Hand-over after the visit to the nursery-toy buyer

They want a wooden push-along toy steam locomotive, about 5,000 a year, to lead a range of wooden wagons they already sell. It is for children from 18 months, indoors, on hard floors and thin rugs. It must read as an old steam engine from across a shop.

What they need:

- It fits a shelf box 360 mm long, 100 mm wide and 160 mm high inside.
- It weighs no more than 1 kg, so a toddler can carry it.
- A small hand can hold it across the body, so it needs a place no more than 55 mm across.
- It rolls on a level, hard floor with a push of 1 N or less, and clears a 10 mm door strip.
- Children lean on these toys to stand up. Allow 200 N downward on the cab roof.
- Anything fingers can grip must stand a 90 N pull.
- It will be dropped from a table. The test is 850 mm on to a hard floor, and nothing may come off that fits the small-parts cylinder (31.7 mm across).
- The wheels must still turn in a damp summer room, at 75% humidity.
- It will be chewed. The finish must meet the toy limits for migration of elements (EN 71-3).

Their wagons are fixed. Each has an upright fork plate in front, 8 mm thick and 30 mm wide, with a 12 mm slot open at the bottom. The plate drops over whatever we provide at the rear, centred 27 mm above the floor, and lifts off again. It must swing at least 10° each way so that the train follows a bend. Some children will use a loop of cord instead.

Processes and suppliers are open.

---

**What the child does to it**

Three loads size this toy: 200 N down on the roof, 90 N on anything that can be gripped, and a fall from 850 mm. The fall brings 0.925 kg × 9.81 × 0.85 m = 7.7 J, and wood takes that badly wherever the grain is short. The small-parts rule makes the glued joint of every small piece a safety joint, because a chimney or an axle pin is small enough to swallow.

I choose beech for all the wood. It is close-grained, turns cleanly and weighs about 720 kg/m³. At that density 1 kg buys 1.39 litres of wood, so I have to watch the volume.

**A bar with a body on it**

The backbone is a planed bar 277 mm long, 56 mm wide and, for most of its length, 27 mm deep, with its deck 44 mm above the floor. The coupling adds 35 mm behind and the cowcatcher 41 mm in front, 353 mm in all. The cab stands 40.5 mm from the rear end, so that its roof ends just ahead of the rear axle. A 110 mm roof on a bar 30 mm shorter would reach about 40 mm behind that axle, and a child who pressed there would tip the toy back on to its coupling and could fall with it.

The simplest cab is a solid block, 84.5 × 56 × 83 mm. That weighs 283 g, or 236 g with a window cut right through. Two 12 mm sides and a 10 mm front weigh about 117 g. The finished toy comes to 925 g with the boards, so even the pierced block would take it to about 1,040 g, over the limit. Boards it is, open at the back. The front sits in rebates 4 mm deep in the sides, and a roof 96 × 68 mm ties the tops together.

The boiler is the hand-hold, so I make it 48 mm across. A 52 mm smokebox continues it, bored to take a tenon on the boiler's end. Both have a flat underneath and sit on a stepped bed, 16 mm high under the boiler and 10 mm under the smokebox. Two 8 × 50 dowels run from the chassis through the bed into the boiler. The tenon has 0.2 mm of play, so the flats, and not the tenon, set the chimney and dome upright. Plain blocks fill the angle between bed and deck.

**Eight wheels that do not seize**

I want four axles for the look: three pairs of 44 mm wheels and one pair of 54 mm driving wheels. The large pair's holes lie 5 mm higher, so all treads meet the floor.

Through-axles turning in the chassis are the obvious choice. They would give 56 mm of wooden bore to swell and grip, and they lock the wheels in pairs, which scrub when the child turns the toy. I put each wheel on its own fixed peg instead. The bearing is then only the 10 mm hub, and each wheel turns at its own speed.

The shank is 7.9 mm in an 8.5 mm bore. Going from 10% to 14% moisture, beech swells at most about 0.4% per point across the grain, which is 0.13 mm on the shank. That leaves plenty of the 0.6 mm.

End play needs more care. The peg stops on the flat floor of a 20 mm hole: 31.8 mm of shank, less 20 of hole, 1 of washer and 10 of hub, leaves 0.8 mm. The same swelling moves the chassis side outward by up to 20 × 0.4% × 4 = 0.32 mm and thickens the plywood hub by 10 × 0.4% × 4 = 0.16 mm, so about 0.3 mm remains. A bought nylon washer spaces the wheel off the chassis, and a countersink behind it catches surplus glue that would otherwise reach the bore.

The small wheels' holes sit low. In a plain 27 mm bar they would have 1 mm of wood beneath, and when the tread is pushed up, the inner end of the peg presses down on exactly that wood. A bar 31 mm deep throughout would cure it. I start from that bar but relieve the underside by 4 mm, except for a pad at each pair of small wheels. This saves about 36 g and leaves 17 mm of clearance between the axles. The pads keep 5 mm under the holes, and 4 mm at the countersink.

If one peg took the whole 200 N, the force would act 9.3 mm from where the wood grips it. The flutes leave a 7.4 mm core, so the stress is 200 × 9.3 / 39.8 mm³ = 47 MPa. Beech breaks in bending at around 105 MPa.

The wheels are of beech plywood. I estimate that one of solid beech would split at 0.75 to 0.95 kN, which a fall squarely on it can exceed, and plywood has no single grain to split along.

**The wagon's fork**

The fork asks for a slim neck and a wider end. A 9.9 mm neck lets the 8 mm plate swing about 13° (12 cos 13° = 9.9 + 8 sin 13°). An 11 mm neck would be stronger but allows only about 7°, so it fails the bend. The knob is 20 mm across and cannot pass the 12 mm slot.

The neck runs straight for 24 mm, to a square shoulder on the knob. Turned by 13°, the plate takes up 30 sin 13° + 8 cos 13° = 14.5 mm of that. On a neck that flared into the knob, the plate would slide back on to the flare under pull, which would take up the slot's play and miss the 10°.

The tenon goes 28 mm into the chassis. A 3 × 45 stainless screw crosses it, so the knob stays on if the glue lets go. With 90 N across the knob, the neck carries 90 × 29.5 / 95 mm³ = 28 MPa.

**Chimney and dome**

Both stand in 12 mm deep sockets of their own full diameter. A narrower tenon would leave a flat shoulder on a round barrel, open at the flanks unless it was hollowed to fit. The price is that the socket wall falls away with the barrel, to 10.2 mm at the chimney's flanks and 7.5 mm at the dome's.

**Making 5,000 a year**

Nothing here justifies special tooling beyond jigs and profile cutters.

- Chassis, cab boards, roof, bed and cowcatcher are crosscut from planed stock, then routed and, except for the cab front, drilled. The corners of windows, slots and pads therefore get a cutter's radius, and every hole is square to a face.
- Side blocks are crosscut from two moulded strips, 15 and 13 mm high.
- Boiler, smokebox, chimney, dome, coupling and pegs are turned from rod with the grain along the axis. Glued tenons and pegs get pressed flutes, 0.25 mm deep, which hold glue and let air out.
- Wheels are sawn as discs from 15 mm plywood, bored, and turned on an arbor to 13 mm, so bore and tread run true. The large ones are then routed for their spokes.
- Dowels, washers and the screw are bought in stock sizes.

The pieces are glued bare, and the finished toy is dipped once in paraffin oil. Nothing needs masking.

**Order of assembly**

1. Glue the cab and bed dowels into the deck.
2. Clamp the cab sides on the front, and glue on the roof with its dowels.
3. Thread the bed over the long dowels. Join smokebox to boiler and press both down while that glue is wet.
4. Lower the cab. It must come after the boiler, because the roof overhangs the boiler's end. A 0.5 mm gap keeps the two from fighting over position.
5. Glue on the side blocks, dome, chimney and cowcatcher.
6. Push the coupling home, turn it until the screw's point drops through its cross hole, and drive the screw.
7. Press in each peg with its wheel and washer, and spin the wheel.
8. Cure, dip, drain, roll every toy and pull-test samples.

**Check against the brief**

- Box: met, 353 × 90 × 145 mm over knob, peg heads and chimney, in 360 × 100 × 160 mm.
- Mass: 925 g (about 1.28 litres of beech) at 720 kg/m³, but not yet assured. Beech 9% denser would take it over 1 kg, so the wood must be bought to a density limit, to be worked out together with the metal parts that the drop calls for.
- Hand-hold: met, 48 mm across the boiler where 55 mm is allowed, though the hand shares its top with the dome.
- Push: met by calculation. 0.3 × 9.1 N × 3.95/22 = 0.5 N, against 1 N. The push on a thin rug is not worked out and has to be measured on a sample.
- Door strip: met, 13 mm at the lowest points, the pads and the cowcatcher, over a 10 mm strip.
- 200 N on the roof: met. A single peg would carry 47 MPa of its 105, and the toy does not tip, because the roof's rear edge is 34.75 mm from the chassis end and the rear axle 34 mm. Sideways the roof reaches 34 mm from the middle and the treads 39.5 mm. A foot on the deck behind the cab can still tip it. That hazard stays open: the rear axle must move back, and how far has to be worked out before release.
- 90 N pull: met by calculation, samples to be tested. At 2 MPa in the glue a peg holds π × 7.9 × 18 × 2 = 890 N, and the cowcatcher's two dowels about 850 N. The dome's shallow flanks still leave about 1 kN.
- Fork: met by calculation, 13° of swing all along the neck, centred at 27 mm. The swing against the knob's shoulder is to be tested with a wagon. The knob also holds a loop of cord.
- Damp: met on nominal sizes, with about 0.3 mm of end play left. The tolerances of hole depth, shank, hub and washer must be set to fit within that. Samples at the edge of tolerance are to be tested in a damp room.
- Finish: paraffin oil, to be tested to EN 71-3 on solid beech and on the plywood, whose glue shows at the tread.
- Drop: missed, and my main worry. The neck breaks at about 340 N across the knob, which a tail-first fall can exceed, and the knob would be a small part. The pegs break at 200 × 105 / 47 = 447 N, which a fall on one wheel can exceed, and are small parts too. So the pegs and coupling must be turned from a metal that bends before it breaks. Their sizes and glue have to be worked out, and with them the beech round their holes, which must then stand more than a wooden peg can pass on. Aluminium in the present sizes would add about 47 g, and at 972 g a batch of beech 4% denser would take the toy over 1 kg. The toy is not released for under-threes until drop samples pass. The model still has pegs and coupling of beech.
- Volume: the processes suit 5,000 a year.
- Look: chimney, dome, spoked wheels and cowcatcher are there to say steam engine. Whether they do so from across a shop is to be tested with a sample.

design.py (build123d, millimetres) builds the pieces and their assembly, and ends with product, the parts list, where each made piece names the folder of its shop programs. Its other words: bodies: what moves as one, the first standing still; joins: how the copies of a body hold; joints: a tree, each at 0 in the pose drawn; rolls: how it runs on the floor; order: each copy with the way it comes from, and how far; show: about six seconds of the product at work; along: threaded on before the wire is fixed; carries: the load of its use; yearly: how many are made in a year; spec: the ratings, loads, sizes and flows of such a product.

FILE: design.py
import math

from build123d import *


# x runs from the rear end of the chassis to the front, z up from the floor.
EDGE = 1  # radius of rounded edges; the others are broken in the sanding drum
GLUE = 0.1  # play of a glued tenon or peg
GLUE_ROOM = 0.5  # room beyond the end of a tenon
KNURL_DEPTH, KNURL_R, KNURL_PITCH = 0.25, 0.8, 2  # flutes pressed into every tenon and peg, which hold glue and let air out
FIT = 0.2  # play of the boiler's tenon, so that the smokebox settles on the bed
GAP = 0.5  # between the cab and the boiler with its bed, which stand on their own dowels
LEAD_IN = 1  # chamfer of a tenon or peg

# Wheels and axle pegs
SMALL_D, LARGE_D, WHEEL_EDGE = 44, 54, 2.5
SMALL_X, LARGE_X = (34, 196, 251), 131
SMALL_DISH, LARGE_DISH, HUB_D = 28, 36, 14
SPOKES, SPOKE_ANGLE = 6, 20
POCKET_R = 1.1  # corners of the pockets
SMALL_HEAD, LARGE_HEAD = 12, 13.5
WHEEL_T, RIM_STEP, DISH_DEPTH, POCKET_DEPTH, HEAD_T = 13, 1.5, 3, 6, 5  # depths
WHEEL_BORE, PEG_D, END_PLAY = 8.5, 8, 0.8
PEG_DEPTH = 20  # a peg stops on the flat floor of its hole, which sets the wheel's end play
TRAP_D = 10  # countersink behind the washer that takes surplus glue
WASHER_BORE, WASHER_D, WASHER_T = 8.4, 16, 1  # M8 nylon washer
PEG_PROUD = WASHER_T + END_PLAY + WHEEL_T - DISH_DEPTH
SMALL_AXLES = [(x, SMALL_D / 2) for x in SMALL_X]
LARGE_AXLES = [(LARGE_X, LARGE_D / 2)]

# Chassis
CHASSIS_L, CHASSIS_H, CHASSIS_Z = 277, 27, 17
CHASSIS_W = 56  # width
PAD_L, PAD_H, PAD_BLEND = 16, 4, 5  # the planed bar keeps its full depth behind the small wheels: 5 mm of wood under their pegs
DECK = CHASSIS_Z + CHASSIS_H
# The stretches of the underside that are relieved, from and to
RELIEFS = list(zip((-PAD_BLEND, *(x + PAD_L / 2 for x in SMALL_X)), (*(x - PAD_L / 2 for x in SMALL_X), CHASSIS_L + 2 * PAD_BLEND)))

# Cab and roof
CAB_X, CAB_L, CAB_H = 40.5, 84.5, 83
PLINTH_H, PLINTH_REAR = 2.5, 6.5  # the foot of each side is set back under its rear end and its outer face
WALL, FRONT_T, REBATE, PLINTH_SIDE = 12, 10, 4, 1
WINDOW_L, WINDOW_H, WINDOW_R, WINDOW_Z = 40, 30, 7, 58.5
LOOKOUT_H, LOOKOUT_Z = 17, 69.5
LOOKOUT_W, LOOKOUT_R = 24, 6  # width and corners of the front window
ROOF_L, EAVES, CROWN = 96, 8, 13.5  # the roof ends ahead of the rear axle, so that leaning on it can't tip the toy
ROOF_W = 68
CAB_MID, CAB_END = CAB_X + CAB_L / 2, CAB_X + CAB_L
FRONT_W = CHASSIS_W - 2 * (WALL - REBATE)
REBATE_X = CAB_L / 2 - FRONT_T
SIDE_Y = (CHASSIS_W - WALL) / 2

# Boiler and smokebox, and the bed and blocks under them; heights are above the deck
BOILER_D, BOILER_L, SMOKEBOX_D, SMOKEBOX_L, BARREL_EDGE = 48, 98, 52, 52.5, 1.5
DOOR_T, GROOVE_W = 2, 1
GROOVE_DEPTH = 0.6
AXIS_H, BED_L, BED_H, STEP_H = 35, 146.5, 16, 10
LONG_L, LONG_H, SHORT_L, SHORT_H, SHORT_X = 57, 15, 25, 13, 252.5
BED_W, BLOCK_W = 30, 12
TENON_D, FRONT_TENON, SOCKET = 16, 20, 12
SMOKEBOX_X = CAB_END + BOILER_L
STEP_X = BOILER_L - GAP
LONG_X, BLOCK_Y = CAB_END + LONG_L / 2, (BED_W + BLOCK_W) / 2

# Dome and chimney
DOME_X, DOME_D, DOME_H, SHOULDER_H, BUTTON_D, BUTTON_H = 176, 28, 28.5, 11, 11, 5
CHIMNEY_X, CHIMNEY_H, FOOT_D, NECK_D, NECK_H = 239, 40, 19, 16.5, 22
CONE_D, CONE_H, CAP_D = 20.5, 8, 27
FOOT = SOCKET - GLUE_ROOM  # both stand in sockets of their own full diameter
DOME_FLUTES, CHIMNEY_FLUTES = 6.5, 9.5  # lengths that stay under the sockets' rims

# Coupling peg and its locking screw
COUPLING_Z, COUPLING_L, KNOB_D, KNOB_R = 27, 35, 20, 5.5
STEM_D = 10  # straight up to the knob's square shoulder, so that the fork can swing there too
RINGS, RING_R, RING_DEPTH = (5.5, 8, 10.5), 1.5, 0.3
COUPLING_TENON, COUPLING_FLUTES = 28, 22  # the flutes stop short of the mouth, where the peg bends most
COUPLING_HOLE, DRILL_POINT = 27.4, 3  # the tenon stops in the drill's point, level with the screw; glue has room beyond
SCREW_X, SCREW_HEAD, SCREW_SUNK = 12, 6, 0.3
SCREW_D, SCREW_L = 3, 45  # countersunk wood screw 3 x 45
CLEAR_D, PILOT_D, PILOT_DEPTH = 3.3, 2.1, 48  # it passes freely through the near side and the tenon, and bites in the far side
SINK_D = SCREW_HEAD + 2 * SCREW_SUNK

# Cowcatcher
COW_Z, COW_L, LIP_T, HEEL, RAKE = 13, 41, 4, 3, 30
COW_W, LIP_W, NOSE_W, SWEEP, TOE_R = 58, 3, 16, 35, 2  # shape from above
SLOT_L, SLOT_W, SLOT_Y, SLOT_Z = 17, 5, 21, 16.5
SLOT_DEPTH = 4
COW_H = DECK - COW_Z

# Fluted beech dowels 6 x 25 and 8 x 50, and their places
DOWEL_D, DOWEL_L, LONG_DOWEL_D, LONG_DOWEL_L = 6, 25, 8, 50
FLUTES, FLUTE_R = 12, 0.4
DOWEL_ROOM = 1  # for glue and air at each end
ROOF_GRIP = 7  # length of dowel in the roof
CAB_DOWELS, BED_DOWELS, COW_DOWELS = (-27, 27), (20, 80), (-14, 14)
COW_DOWEL_Z = CHASSIS_Z + CHASSIS_H / 2
HALF_HOLE = DOWEL_L / 2 + DOWEL_ROOM
BED_HOLE = (LONG_DOWEL_L - BED_H) / 2 + DOWEL_ROOM
UNDER_ROOF_HOLE = DOWEL_L - ROOF_GRIP + DOWEL_ROOM
SIDES = (-1, 1)
ROOF_SPOTS = [(x, s * SIDE_Y) for s in SIDES for x in CAB_DOWELS]
CAB_SPOTS = [(CAB_MID + x, y) for x, y in ROOF_SPOTS]
BED_SPOTS = [(CAB_END + x, 0) for x in BED_DOWELS]

ON_BASE = (Align.CENTER, Align.CENTER, Align.MIN)
FROM_REAR = (Align.MIN, Align.CENTER, Align.MIN)
UNDERSIDE = Plane((0, 0, 0), (1, 0, 0), (0, 0, -1))


def corner(sketch, x, y):
    """The corner of a sketch that is nearest to x, y."""
    return sketch.vertices().sort_by_distance((x, y, 0))[0]


def glue_flutes(d):
    """The flutes round a tenon, seen from its end."""
    count = 4 * round(math.pi * d / KNURL_PITCH / 4)
    with BuildSketch() as flutes:
        with PolarLocations(d / 2 - KNURL_DEPTH + KNURL_R, count, 180 / count):
            Circle(KNURL_R)
    return flutes.sketch


def chassis_outline():
    with BuildSketch() as outline:
        with Locations((0, CHASSIS_Z - PAD_H)):
            Rectangle(CHASSIS_L, CHASSIS_H + PAD_H, align=Align.MIN)
        for start, end in RELIEFS:
            with Locations((start, CHASSIS_Z)):
                RectangleRounded(end - start, CHASSIS_H, PAD_BLEND, align=(Align.MIN, Align.MAX), mode=Mode.SUBTRACT)
    return outline.sketch


def make_chassis():
    with BuildPart() as chassis:
        with BuildSketch(Plane.XZ):
            add(chassis_outline())
        extrude(amount=CHASSIS_W / 2, both=True)
        fillet(chassis.faces().filter_by(Axis.Y).edges(), EDGE)
        for s in SIDES:
            with Locations([Plane((x, s * CHASSIS_W / 2, z), z_dir=(0, s, 0)) for x, z in SMALL_AXLES + LARGE_AXLES]):
                CounterSinkHole(PEG_D / 2, TRAP_D / 2, PEG_DEPTH, 90)
        for spots, d, depth in ((CAB_SPOTS, DOWEL_D, HALF_HOLE), (BED_SPOTS, LONG_DOWEL_D, BED_HOLE)):
            with Locations([(x, y, DECK) for x, y in spots]):
                Hole(d / 2, depth)
        with Locations([Plane((CHASSIS_L, y, COW_DOWEL_Z), z_dir=(1, 0, 0)) for y in COW_DOWELS]):
            Hole(DOWEL_D / 2, HALF_HOLE)
        with Locations(Plane((0, 0, COUPLING_Z), z_dir=(-1, 0, 0))):
            Hole(STEM_D / 2, COUPLING_HOLE)
        with Locations(Plane((COUPLING_HOLE, 0, COUPLING_Z), z_dir=(1, 0, 0))):
            Cone(STEM_D / 2, 0, DRILL_POINT, align=ON_BASE, mode=Mode.SUBTRACT)
        with Locations(Plane((SCREW_X, -CHASSIS_W / 2, COUPLING_Z), z_dir=(0, -1, 0))):
            CounterSinkHole(CLEAR_D / 2, SINK_D / 2, CHASSIS_W / 2, 90)
            Hole(PILOT_D / 2, PILOT_DEPTH)
    return chassis.part


def window():
    with BuildSketch() as outline:
        with Locations((0, WINDOW_Z)):
            RectangleRounded(WINDOW_L, WINDOW_H, WINDOW_R)
    return outline.sketch


def cab_side(outward):
    """A side wall whose outer face looks along y (1) or against it (-1)."""
    with BuildPart() as side:
        Box(CAB_L, WALL, CAB_H, align=ON_BASE)
        fillet(side.edges().filter_by(Axis.Z), EDGE)
        with BuildSketch(Plane.XZ):
            add(window())
        extrude(amount=WALL, both=True, mode=Mode.SUBTRACT)
        fillet([e for face in side.faces().filter_by(Axis.Y) for e in face.inner_wires().edges()], EDGE)
        with Locations((REBATE_X, -outward * WALL / 2)):
            Box(FRONT_T, 2 * REBATE, CAB_H, align=FROM_REAR, mode=Mode.SUBTRACT)
        with Locations((-CAB_L / 2, outward * WALL / 2)):
            Box(CAB_L, 2 * PLINTH_SIDE, PLINTH_H, align=FROM_REAR, mode=Mode.SUBTRACT)
            Box(PLINTH_REAR, 2 * WALL, PLINTH_H, align=FROM_REAR, mode=Mode.SUBTRACT)
        for z, depth in ((0, HALF_HOLE), (CAB_H, UNDER_ROOF_HOLE)):
            with Locations([(x, 0, z) for x in CAB_DOWELS]):
                Hole(DOWEL_D / 2, depth)
    return side.part


def make_right_cab_side():
    return cab_side(-1)


def make_left_cab_side():
    return cab_side(1)


def lookout():
    with BuildSketch() as outline:
        with Locations((0, LOOKOUT_Z)):
            RectangleRounded(LOOKOUT_W, LOOKOUT_H, LOOKOUT_R)
    return outline.sketch


def make_cab_front():
    with BuildPart() as front:
        Box(FRONT_T, FRONT_W, CAB_H, align=ON_BASE)
        with BuildSketch(Plane.YZ):
            add(lookout())
        extrude(amount=FRONT_T, both=True, mode=Mode.SUBTRACT)
        fillet([e for face in front.faces().filter_by(Axis.X) for e in face.inner_wires().edges()], EDGE)
    return front.part


def make_roof():
    half = ROOF_W / 2
    with BuildPart() as roof:
        with BuildSketch(Plane.YZ):
            with BuildLine():
                Polyline((-half, EAVES), (-half, 0), (half, 0), (half, EAVES))
                ThreePointArc((half, EAVES), (0, CROWN), (-half, EAVES))
            make_face()
        extrude(amount=ROOF_L / 2, both=True)
        fillet(roof.edges(), EDGE)
        with Locations(ROOF_SPOTS):
            Hole(DOWEL_D / 2, ROOF_GRIP + DOWEL_ROOM)
    return roof.part


def make_boiler():
    r, tenon, end = BOILER_D / 2, (TENON_D - FIT) / 2, BOILER_L + FRONT_TENON
    with BuildPart() as boiler:
        with BuildSketch() as half:
            Polygon((GAP, 0), (end, 0), (end, tenon), (BOILER_L, tenon), (BOILER_L, r), (GAP, r), align=None)
            fillet(half.vertices().group_by(Axis.Y)[-1], BARREL_EDGE)
            chamfer(corner(half, end, tenon), LEAD_IN)
        revolve(axis=Axis.X)
        with BuildSketch(Plane.YZ.offset(end)):
            add(glue_flutes(2 * tenon))
        extrude(amount=LEAD_IN - FRONT_TENON, mode=Mode.SUBTRACT)
        split(bisect_by=Plane.XY.offset(BED_H - AXIS_H))
        with Locations([(x, 0, BED_H - AXIS_H) for x in BED_DOWELS]):
            Hole(LONG_DOWEL_D / 2, BED_HOLE)
        with Locations((DOME_X - CAB_END, 0, r)):
            Hole(DOME_D / 2, SOCKET)
    return boiler.part


def make_smokebox():
    r = SMOKEBOX_D / 2
    with BuildPart() as smokebox:
        with BuildSketch() as half:
            Rectangle(SMOKEBOX_L, r, align=Align.MIN)
            fillet(half.vertices().group_by(Axis.Y)[-1], BARREL_EDGE)
            with Locations((SMOKEBOX_L - DOOR_T, r)):
                Rectangle(GROOVE_W, GROOVE_DEPTH, align=Align.MAX, mode=Mode.SUBTRACT)
        revolve(axis=Axis.X)
        split(bisect_by=Plane.XY.offset(STEP_H - AXIS_H))
        with Locations(Plane.YZ):
            Hole(TENON_D / 2, FRONT_TENON + GLUE_ROOM)
        with Locations((CHIMNEY_X - SMOKEBOX_X, 0, r)):
            Hole(FOOT_D / 2, SOCKET)
    return smokebox.part


def make_boiler_bed():
    with BuildPart() as bed:
        with Locations((GAP, 0)):
            Box(BED_L, BED_W, BED_H, align=FROM_REAR)
        with Locations((STEP_X, 0, STEP_H)):
            Box(BED_L, BED_W, BED_H, align=FROM_REAR, mode=Mode.SUBTRACT)
        with Locations([(x, 0, BED_H) for x in BED_DOWELS]):
            Hole(LONG_DOWEL_D / 2)
    return bed.part


def side_block(length, height):
    """Trim that is glued, along its grain, into the angle between the deck and the bed."""
    with BuildPart() as block:
        Box(length, BLOCK_W, height, align=ON_BASE)
        fillet(block.edges().filter_by(Axis.X), EDGE)
    return block.part


def make_long_block():
    return side_block(LONG_L, LONG_H)


def make_short_block():
    return side_block(SHORT_L, SHORT_H)


def make_dome():
    r, button, top = (DOME_D - GLUE) / 2, BUTTON_D / 2, DOME_H + BUTTON_H
    with BuildPart() as dome:
        with BuildSketch(Plane.XZ) as half:
            with BuildLine():
                Polyline((button, DOME_H), (button, top), (0, top), (0, -FOOT), (r, -FOOT), (r, DOME_H - SHOULDER_H))
                TangentArc((r, DOME_H - SHOULDER_H), (button, DOME_H), tangent=(0, 1))
            make_face()
            fillet(corner(half, button, top), EDGE / 2)
            chamfer(corner(half, r, -FOOT), LEAD_IN)
        revolve()
        with BuildSketch(Plane.XY.offset(-FOOT)):
            add(glue_flutes(2 * r))
        extrude(amount=DOME_FLUTES, mode=Mode.SUBTRACT)
    return dome.part


def make_chimney():
    foot, cap = (FOOT_D - GLUE) / 2, CAP_D / 2
    with BuildPart() as chimney:
        with BuildSketch(Plane.XZ) as half:
            Polygon((0, -FOOT), (foot, -FOOT), (foot, 0), (NECK_D / 2, NECK_H), (CONE_D / 2, NECK_H), (cap, NECK_H + CONE_H), (cap, CHIMNEY_H), (0, CHIMNEY_H), align=None)
            fillet(corner(half, cap, CHIMNEY_H), EDGE)
            chamfer(corner(half, foot, -FOOT), LEAD_IN)
        revolve()
        with BuildSketch(Plane.XY.offset(-FOOT)):
            add(glue_flutes(2 * foot))
        extrude(amount=CHIMNEY_FLUTES, mode=Mode.SUBTRACT)
    return chimney.part


def coupling_blank():
    stem, knob, shoulder = (STEM_D - GLUE) / 2, KNOB_D / 2, 2 * KNOB_R - COUPLING_L
    with BuildPart() as blank:
        with BuildSketch() as half:
            Polygon((-COUPLING_L, 0), (COUPLING_TENON, 0), (COUPLING_TENON, stem), (shoulder, stem), (shoulder, knob), (-COUPLING_L, knob), align=None)
            fillet(corner(half, -COUPLING_L, knob), KNOB_R)
            fillet(corner(half, shoulder, knob), EDGE)
            chamfer(corner(half, COUPLING_TENON, stem), LEAD_IN)
        revolve(axis=Axis.X)
    return blank.part


def make_coupling_peg():
    with BuildPart() as peg:
        add(coupling_blank())
        with Locations([Plane.YZ.offset(-x) for x in RINGS]):
            Torus(STEM_D / 2 - RING_DEPTH + RING_R, RING_R, mode=Mode.SUBTRACT)
        with BuildSketch(Plane.YZ.offset(COUPLING_TENON)):
            add(glue_flutes(STEM_D - GLUE))
        extrude(amount=-COUPLING_FLUTES, mode=Mode.SUBTRACT)
        with Locations(Plane((SCREW_X, 0, 0), z_dir=(0, 1, 0))):
            Hole(CLEAR_D / 2, STEM_D)
    return peg.part


def wedge_outline():
    """The cowcatcher's strip, seen from the side."""
    top = COW_L - (COW_H - LIP_T) * math.tan(math.radians(RAKE))
    return [(0, HEEL), (HEEL, 0), (COW_L, 0), (COW_L, LIP_T), (top, COW_H), (0, COW_H)]


def toe_outline():
    """The cowcatcher's foot, seen from above."""
    half = COW_W / 2 + LIP_W
    back = COW_L - (half - NOSE_W / 2) * math.tan(math.radians(SWEEP))
    with BuildSketch() as toe:
        Polygon((0, -half), (back, -half), (COW_L, -NOSE_W / 2), (COW_L, NOSE_W / 2), (back, half), (0, half), align=None)
        fillet(toe.vertices(), TOE_R)
    return toe.sketch


def cheek(side):
    """A slanted face of the cowcatcher: its origin is the middle of the slot, and its x runs up the slope."""
    rake, sweep = math.tan(math.radians(RAKE)), math.tan(math.radians(SWEEP))
    x = COW_L - (SLOT_Z - LIP_T) * rake - (SLOT_Y - NOSE_W / 2) * sweep
    return Plane((x, side * SLOT_Y, SLOT_Z), (-rake, 0, 1), (1, side * sweep, rake))


def make_cowcatcher():
    with BuildPart() as cowcatcher:
        with BuildSketch(Plane.XZ):
            Polygon(*wedge_outline(), align=None)
        extrude(amount=COW_W, both=True)
        with BuildSketch():
            add(toe_outline())
        extrude(amount=COW_H, mode=Mode.INTERSECT)
        for s in SIDES:
            with Locations((0, s * (COW_W + LIP_W) / 2, LIP_T)):
                Box(COW_L, LIP_W, COW_H, align=FROM_REAR, mode=Mode.SUBTRACT)
            split(bisect_by=cheek(s), keep=Keep.BOTTOM)
            with BuildSketch(cheek(s)):
                SlotOverall(SLOT_L, SLOT_W)
            extrude(amount=-SLOT_DEPTH, mode=Mode.SUBTRACT)
        with Locations([Plane((0, y, COW_DOWEL_Z - COW_Z), z_dir=(-1, 0, 0)) for y in COW_DOWELS]):
            Hole(DOWEL_D / 2, HALF_HOLE)
    return cowcatcher.part


def wheel_blank(d, dish):
    r, bore, hub = d / 2, WHEEL_BORE / 2, WHEEL_T - DISH_DEPTH
    with BuildPart() as blank:
        with BuildSketch(Plane.XZ) as half:
            Polygon((bore, 0), (r, 0), (r, WHEEL_T), (dish / 2, WHEEL_T), (dish / 2, WHEEL_T - RIM_STEP), (HUB_D / 2, hub), (bore, hub), align=None)
            fillet(half.vertices().group_by(Axis.X)[-1], WHEEL_EDGE)
        revolve()
    return blank.part


def make_small_wheel():
    return wheel_blank(SMALL_D, SMALL_DISH)


def spoke_pocket():
    """The pocket between the spoke that lies along x and the next one."""
    with BuildSketch() as pocket:
        with BuildLine():
            hub, rim = (CenterArc((0, 0), d / 2, SPOKE_ANGLE / 2, 360 / SPOKES - SPOKE_ANGLE) for d in (HUB_D, LARGE_DISH))
            Line(hub @ 0, rim @ 0)
            Line(hub @ 1, rim @ 1)
        make_face()
        fillet(pocket.vertices(), POCKET_R)
    return pocket.sketch


def make_large_wheel():
    with BuildPart() as wheel:
        add(wheel_blank(LARGE_D, LARGE_DISH))
        with BuildSketch(Plane.XY.offset(WHEEL_T)):
            with PolarLocations(0, SPOKES):
                add(spoke_pocket())
        extrude(amount=-POCKET_DEPTH, mode=Mode.SUBTRACT)
    return wheel.part


def axle_peg(head):
    with BuildPart() as peg:
        Cylinder(head / 2, HEAD_T, align=ON_BASE)
        fillet(peg.edges().sort_by(Axis.Z)[-1], EDGE)
        with Locations(UNDERSIDE):
            Cylinder((PEG_D - GLUE) / 2, PEG_PROUD + PEG_DEPTH, align=ON_BASE)
        chamfer(peg.edges().sort_by(Axis.Z)[0], LEAD_IN)
        with BuildSketch(UNDERSIDE.offset(PEG_PROUD)):
            add(glue_flutes(PEG_D - GLUE))
        extrude(amount=PEG_DEPTH, mode=Mode.SUBTRACT)
    return peg.part


def make_small_peg():
    return axle_peg(SMALL_HEAD)


def make_large_peg():
    return axle_peg(LARGE_HEAD)


def make_washer():
    with BuildPart() as washer:
        Cylinder(WASHER_D / 2, WASHER_T, align=ON_BASE)
        Hole(WASHER_BORE / 2)
    return washer.part


def fluted_dowel(d, length):
    with BuildPart() as dowel:
        Cylinder(d / 2, length)
        chamfer(dowel.edges().filter_by(GeomType.CIRCLE), LEAD_IN)
        with PolarLocations(d / 2, FLUTES, 180 / FLUTES):
            Hole(FLUTE_R, length)
    return dowel.part


def make_dowel():
    return fluted_dowel(DOWEL_D, DOWEL_L)


def make_long_dowel():
    return fluted_dowel(LONG_DOWEL_D, LONG_DOWEL_L)

def make_screw():
    r, head = SCREW_D / 2, SCREW_HEAD / 2
    with BuildPart() as screw:
        with BuildSketch(Plane.XZ):
            Polygon((0, 0), (0, -SCREW_L), (r, 1.2 * SCREW_D - SCREW_L), (r, r - head), (head, 0), align=None)
        revolve()
        for plane in (Plane.XZ, Plane.YZ):  # cross recess
            with BuildSketch(plane):
                Polygon((-1.2 * r, 0), (0, -1.2 * r), (1.2 * r, 0), align=None)
            extrude(amount=r / 4, both=True, mode=Mode.SUBTRACT)
    return screw.part


def on_axles(axles, out):
    """Places on both sides of the chassis, so far out from it, with z pointing outward."""
    return [Location((x, s * (CHASSIS_W / 2 + out), z), (-90 * s, 0, 0)) for s in SIDES for x, z in axles]

if __name__ == "__main__":
    dowel, long_dowel, washer = make_dowel(), make_long_dowel(), make_washer()
    long_block, short_block = make_long_block(), make_short_block()
    small_wheel, large_wheel, small_peg, large_peg = make_small_wheel(), make_large_wheel(), make_small_peg(), make_large_peg()
    assembly = Compound(children=[
        Location() * make_chassis(),  # Chassis-1
        Location((CAB_MID, -SIDE_Y, DECK)) * make_right_cab_side(),  # Right cab side-1
        Location((CAB_MID, SIDE_Y, DECK)) * make_left_cab_side(),  # Left cab side-1
        Location((CAB_MID + REBATE_X + FRONT_T / 2, 0, DECK)) * make_cab_front(),  # Cab front-1
        Location((CAB_MID, 0, DECK + CAB_H)) * make_roof(),  # Roof-1
        Location((CAB_END, 0, DECK)) * make_boiler_bed(),  # Boiler bed-1
        Location((CAB_END, 0, DECK + AXIS_H)) * make_boiler(),  # Boiler-1
        Location((SMOKEBOX_X, 0, DECK + AXIS_H)) * make_smokebox(),  # Smokebox-1
        Location((DOME_X, 0, DECK + AXIS_H + BOILER_D / 2)) * make_dome(),  # Dome-1
        Location((CHIMNEY_X, 0, DECK + AXIS_H + SMOKEBOX_D / 2)) * make_chimney(),  # Chimney-1
        Location((CHASSIS_L, 0, COW_Z)) * make_cowcatcher(),  # Cowcatcher-1
        Location((0, 0, COUPLING_Z)) * make_coupling_peg(),  # Coupling peg-1
        Location((SCREW_X, SCREW_SUNK - CHASSIS_W / 2, COUPLING_Z), (90, 0, 45)) * make_screw(),  # Screw-1
        *[Location((LONG_X, s * BLOCK_Y, DECK)) * long_block for s in SIDES],  # Long block
        *[Location((SHORT_X, s * BLOCK_Y, DECK)) * short_block for s in SIDES],  # Short block
        *[place * small_wheel for place in on_axles(SMALL_AXLES, WASHER_T + END_PLAY / 2)],  # Small wheel
        *[place * large_wheel for place in on_axles(LARGE_AXLES, WASHER_T + END_PLAY / 2)],  # Large wheel
        *[place * small_peg for place in on_axles(SMALL_AXLES, PEG_PROUD)],  # Small peg
        *[place * large_peg for place in on_axles(LARGE_AXLES, PEG_PROUD)],  # Large peg
        *[place * washer for place in on_axles(SMALL_AXLES, 0) + on_axles(LARGE_AXLES, 0)],  # Washer
        *[Location((x, y, DECK)) * dowel for x, y in CAB_SPOTS],  # Dowel
        *[Location((x, y, DECK + CAB_H + ROOF_GRIP - DOWEL_L / 2)) * dowel for x, y in CAB_SPOTS],  # Dowel
        *[Location((CHASSIS_L, y, COW_DOWEL_Z), (0, 90, 0)) * dowel for y in COW_DOWELS],  # Dowel
        *[Location((x, y, DECK + BED_H / 2)) * long_dowel for x, y in BED_SPOTS],  # Long dowel
    ])

MADE = ["Chassis", "Right cab side", "Left cab side", "Cab front", "Roof", "Boiler bed", "Boiler", "Smokebox", "Dome", "Chimney",
        "Cowcatcher", "Coupling peg", "Long block", "Short block", "Small wheel", "Large wheel", "Small peg", "Large peg"]
CAB_SIDES = ["Right cab side-1", "Left cab side-1"]
BLOCKS = ["Long block-1", "Long block-2", "Short block-1", "Short block-2"]
# The two pieces that each dowel joins, from Dowel-1 on
DOWELLED = [
    *[("Chassis-1", side) for side in CAB_SIDES for _ in CAB_DOWELS],
    *[(side, "Roof-1") for side in CAB_SIDES for _ in CAB_DOWELS],
    *[("Chassis-1", "Cowcatcher-1") for _ in COW_DOWELS],
]
GLUED = [
    *dict.fromkeys(DOWELLED),
    *[(f"Dowel-{n}", piece) for n, pair in enumerate(DOWELLED, 1) for piece in pair],
    *[(f"Long dowel-{n}", piece) for n in (1, 2) for piece in ("Chassis-1", "Boiler bed-1", "Boiler-1")],
    *[("Cab front-1", piece) for piece in (*CAB_SIDES, "Chassis-1", "Roof-1")],
    *[("Boiler bed-1", piece) for piece in ("Chassis-1", "Boiler-1", "Smokebox-1")],
    *[(block, piece) for block in BLOCKS for piece in ("Chassis-1", "Boiler bed-1")],
    ("Smokebox-1", "Boiler-1"), ("Dome-1", "Boiler-1"), ("Chimney-1", "Smokebox-1"), ("Coupling peg-1", "Chassis-1"),
]
# Each wheel with its peg and its place
WHEELS = [(f"{size} wheel-{n}", f"{size} peg-{n}", place.position)
          for size, axles in (("Small", SMALL_AXLES), ("Large", LARGE_AXLES))
          for n, place in enumerate(on_axles(axles, WASHER_T + WHEEL_T / 2), 1)]
UP, AHEAD, BEHIND = [0, 0, 1], [1, 0, 0], [-1, 0, 0]

product = {
    "name": "Wooden toy locomotive",
    "yearly": 5000,
    "pieces": {
        **{name: {"folder": name.lower().replace(" ", "_"), "material": "beech plywood" if "wheel" in name else "beech", "finish": "beech"} for name in MADE},
        "Dowel": {"bought": "wood dowel 6 x 25, beech, fluted", "material": "beech", "finish": "beech"},
        "Long dowel": {"bought": "wood dowel 8 x 50, beech, fluted", "material": "beech", "finish": "beech"},
        "Washer": {"bought": "plastic washer M8, 8.4 x 16 x 1, thin, nylon", "material": "pa66", "finish": "white nylon"},
        "Screw": {"bought": "WOOD 3x45", "material": "stainless steel 304", "finish": "blackened steel"},
    },
    "bodies": {"frame": ["Chassis-1"], **{wheel.lower(): [wheel] for wheel, _, _ in WHEELS}},
    "joins": [*[[a, b, "glue"] for a, b in GLUED], *[[peg, "Chassis-1", "glue"] for _, peg, _ in WHEELS]],
    "joints": [{"name": wheel.lower(), "type": "hinge", "on": "frame", "moves": wheel.lower(), "at": list(at), "axis": [0, 1, 0]} for wheel, _, at in WHEELS],
    "rolls": {"along": AHEAD, "wheels": [[wheel.lower(), wheel] for wheel, _, _ in WHEELS]},
    "order": [
        {"put": ["Chassis-1"]},
        {"put": [*[f"Dowel-{n}" for n in range(1, 5)], "Long dowel-1", "Long dowel-2"], "from": UP, "travel": 30},
        # The sides are clamped on the front's ends, standing on the bench, and the roof squares them
        {"group": "cab", "steps": [
            {"put": ["Cab front-1"]},
            {"put": ["Right cab side-1"], "from": [0, -1, 0], "travel": 20},
            {"put": ["Left cab side-1"], "from": [0, 1, 0], "travel": 20},
            {"put": [f"Dowel-{n}" for n in range(5, 9)], "from": UP, "travel": 30},
            {"put": ["Roof-1"], "from": UP, "travel": 20}]},
        {"put": ["Boiler bed-1"], "from": UP, "travel": 40},
        # Both go down on the bed while the tenon's glue is wet, so that their flats set dome and chimney upright
        {"group": "boiler", "steps": [
            {"put": ["Boiler-1"]},
            {"put": ["Smokebox-1"], "from": AHEAD, "travel": 30}]},
        {"put": ["@boiler"], "from": UP, "travel": 40},
        {"put": ["@cab"], "from": UP, "travel": 70},
        *[{"put": BLOCKS[n::2], "from": [0, s, 0], "travel": 20} for n, s in enumerate(SIDES)],
        {"put": ["Dome-1", "Chimney-1"], "from": UP, "travel": 20},
        {"put": ["Dowel-9", "Dowel-10"], "from": AHEAD, "travel": 20},
        {"put": ["Cowcatcher-1"], "from": AHEAD, "travel": 20},
        {"put": ["Coupling peg-1"], "from": BEHIND, "travel": 35},
        # The peg is pushed home and, while its glue is wet, turned until the screw's point drops through the tenon's cross hole
        {"put": ["Screw-1"], "from": [0, -1, 0], "travel": 50},
        # Each peg is pressed home on the floor of its hole. All is glued bare, and the cured toy is dipped once in paraffin oil
        *[step for n, (wheel, peg, at) in enumerate(WHEELS, 1) for out in [math.copysign(1, at.Y)] for step in (
            {"group": f"axle {n}", "steps": [
                {"put": [peg]},
                {"put": [wheel], "from": [0, -out, 0], "travel": 40},
                {"put": [f"Washer-{n}"], "from": [0, -out, 0], "travel": 25}]},
            {"put": [f"@axle {n}"], "from": [0, out, 0], "travel": 25})],
    ],
    "show": [{"move": {"roll": 250}, "seconds": 3}, {"move": {"roll": 0}, "seconds": 3}],
    "carries": [{"on": ["Roof-1"], "newtons": 200}],
    "spec": {"use": "toy", "drop_mm": 850, "size": [353, 90, 145], "grams": 925,
             "loads": [{"on": "Coupling peg-1", "newtons": 90, "way": BEHIND}, {"on": "Chimney-1", "newtons": 90, "way": UP},
                       {"on": "Dome-1", "newtons": 90, "way": UP}, {"on": "Small peg-1", "newtons": 90, "way": [0, -1, 0]},
                       {"on": "Coupling peg-1", "newtons": 90, "way": UP, "at": [KNOB_R - COUPLING_L, 0, COUPLING_Z]}]},
}
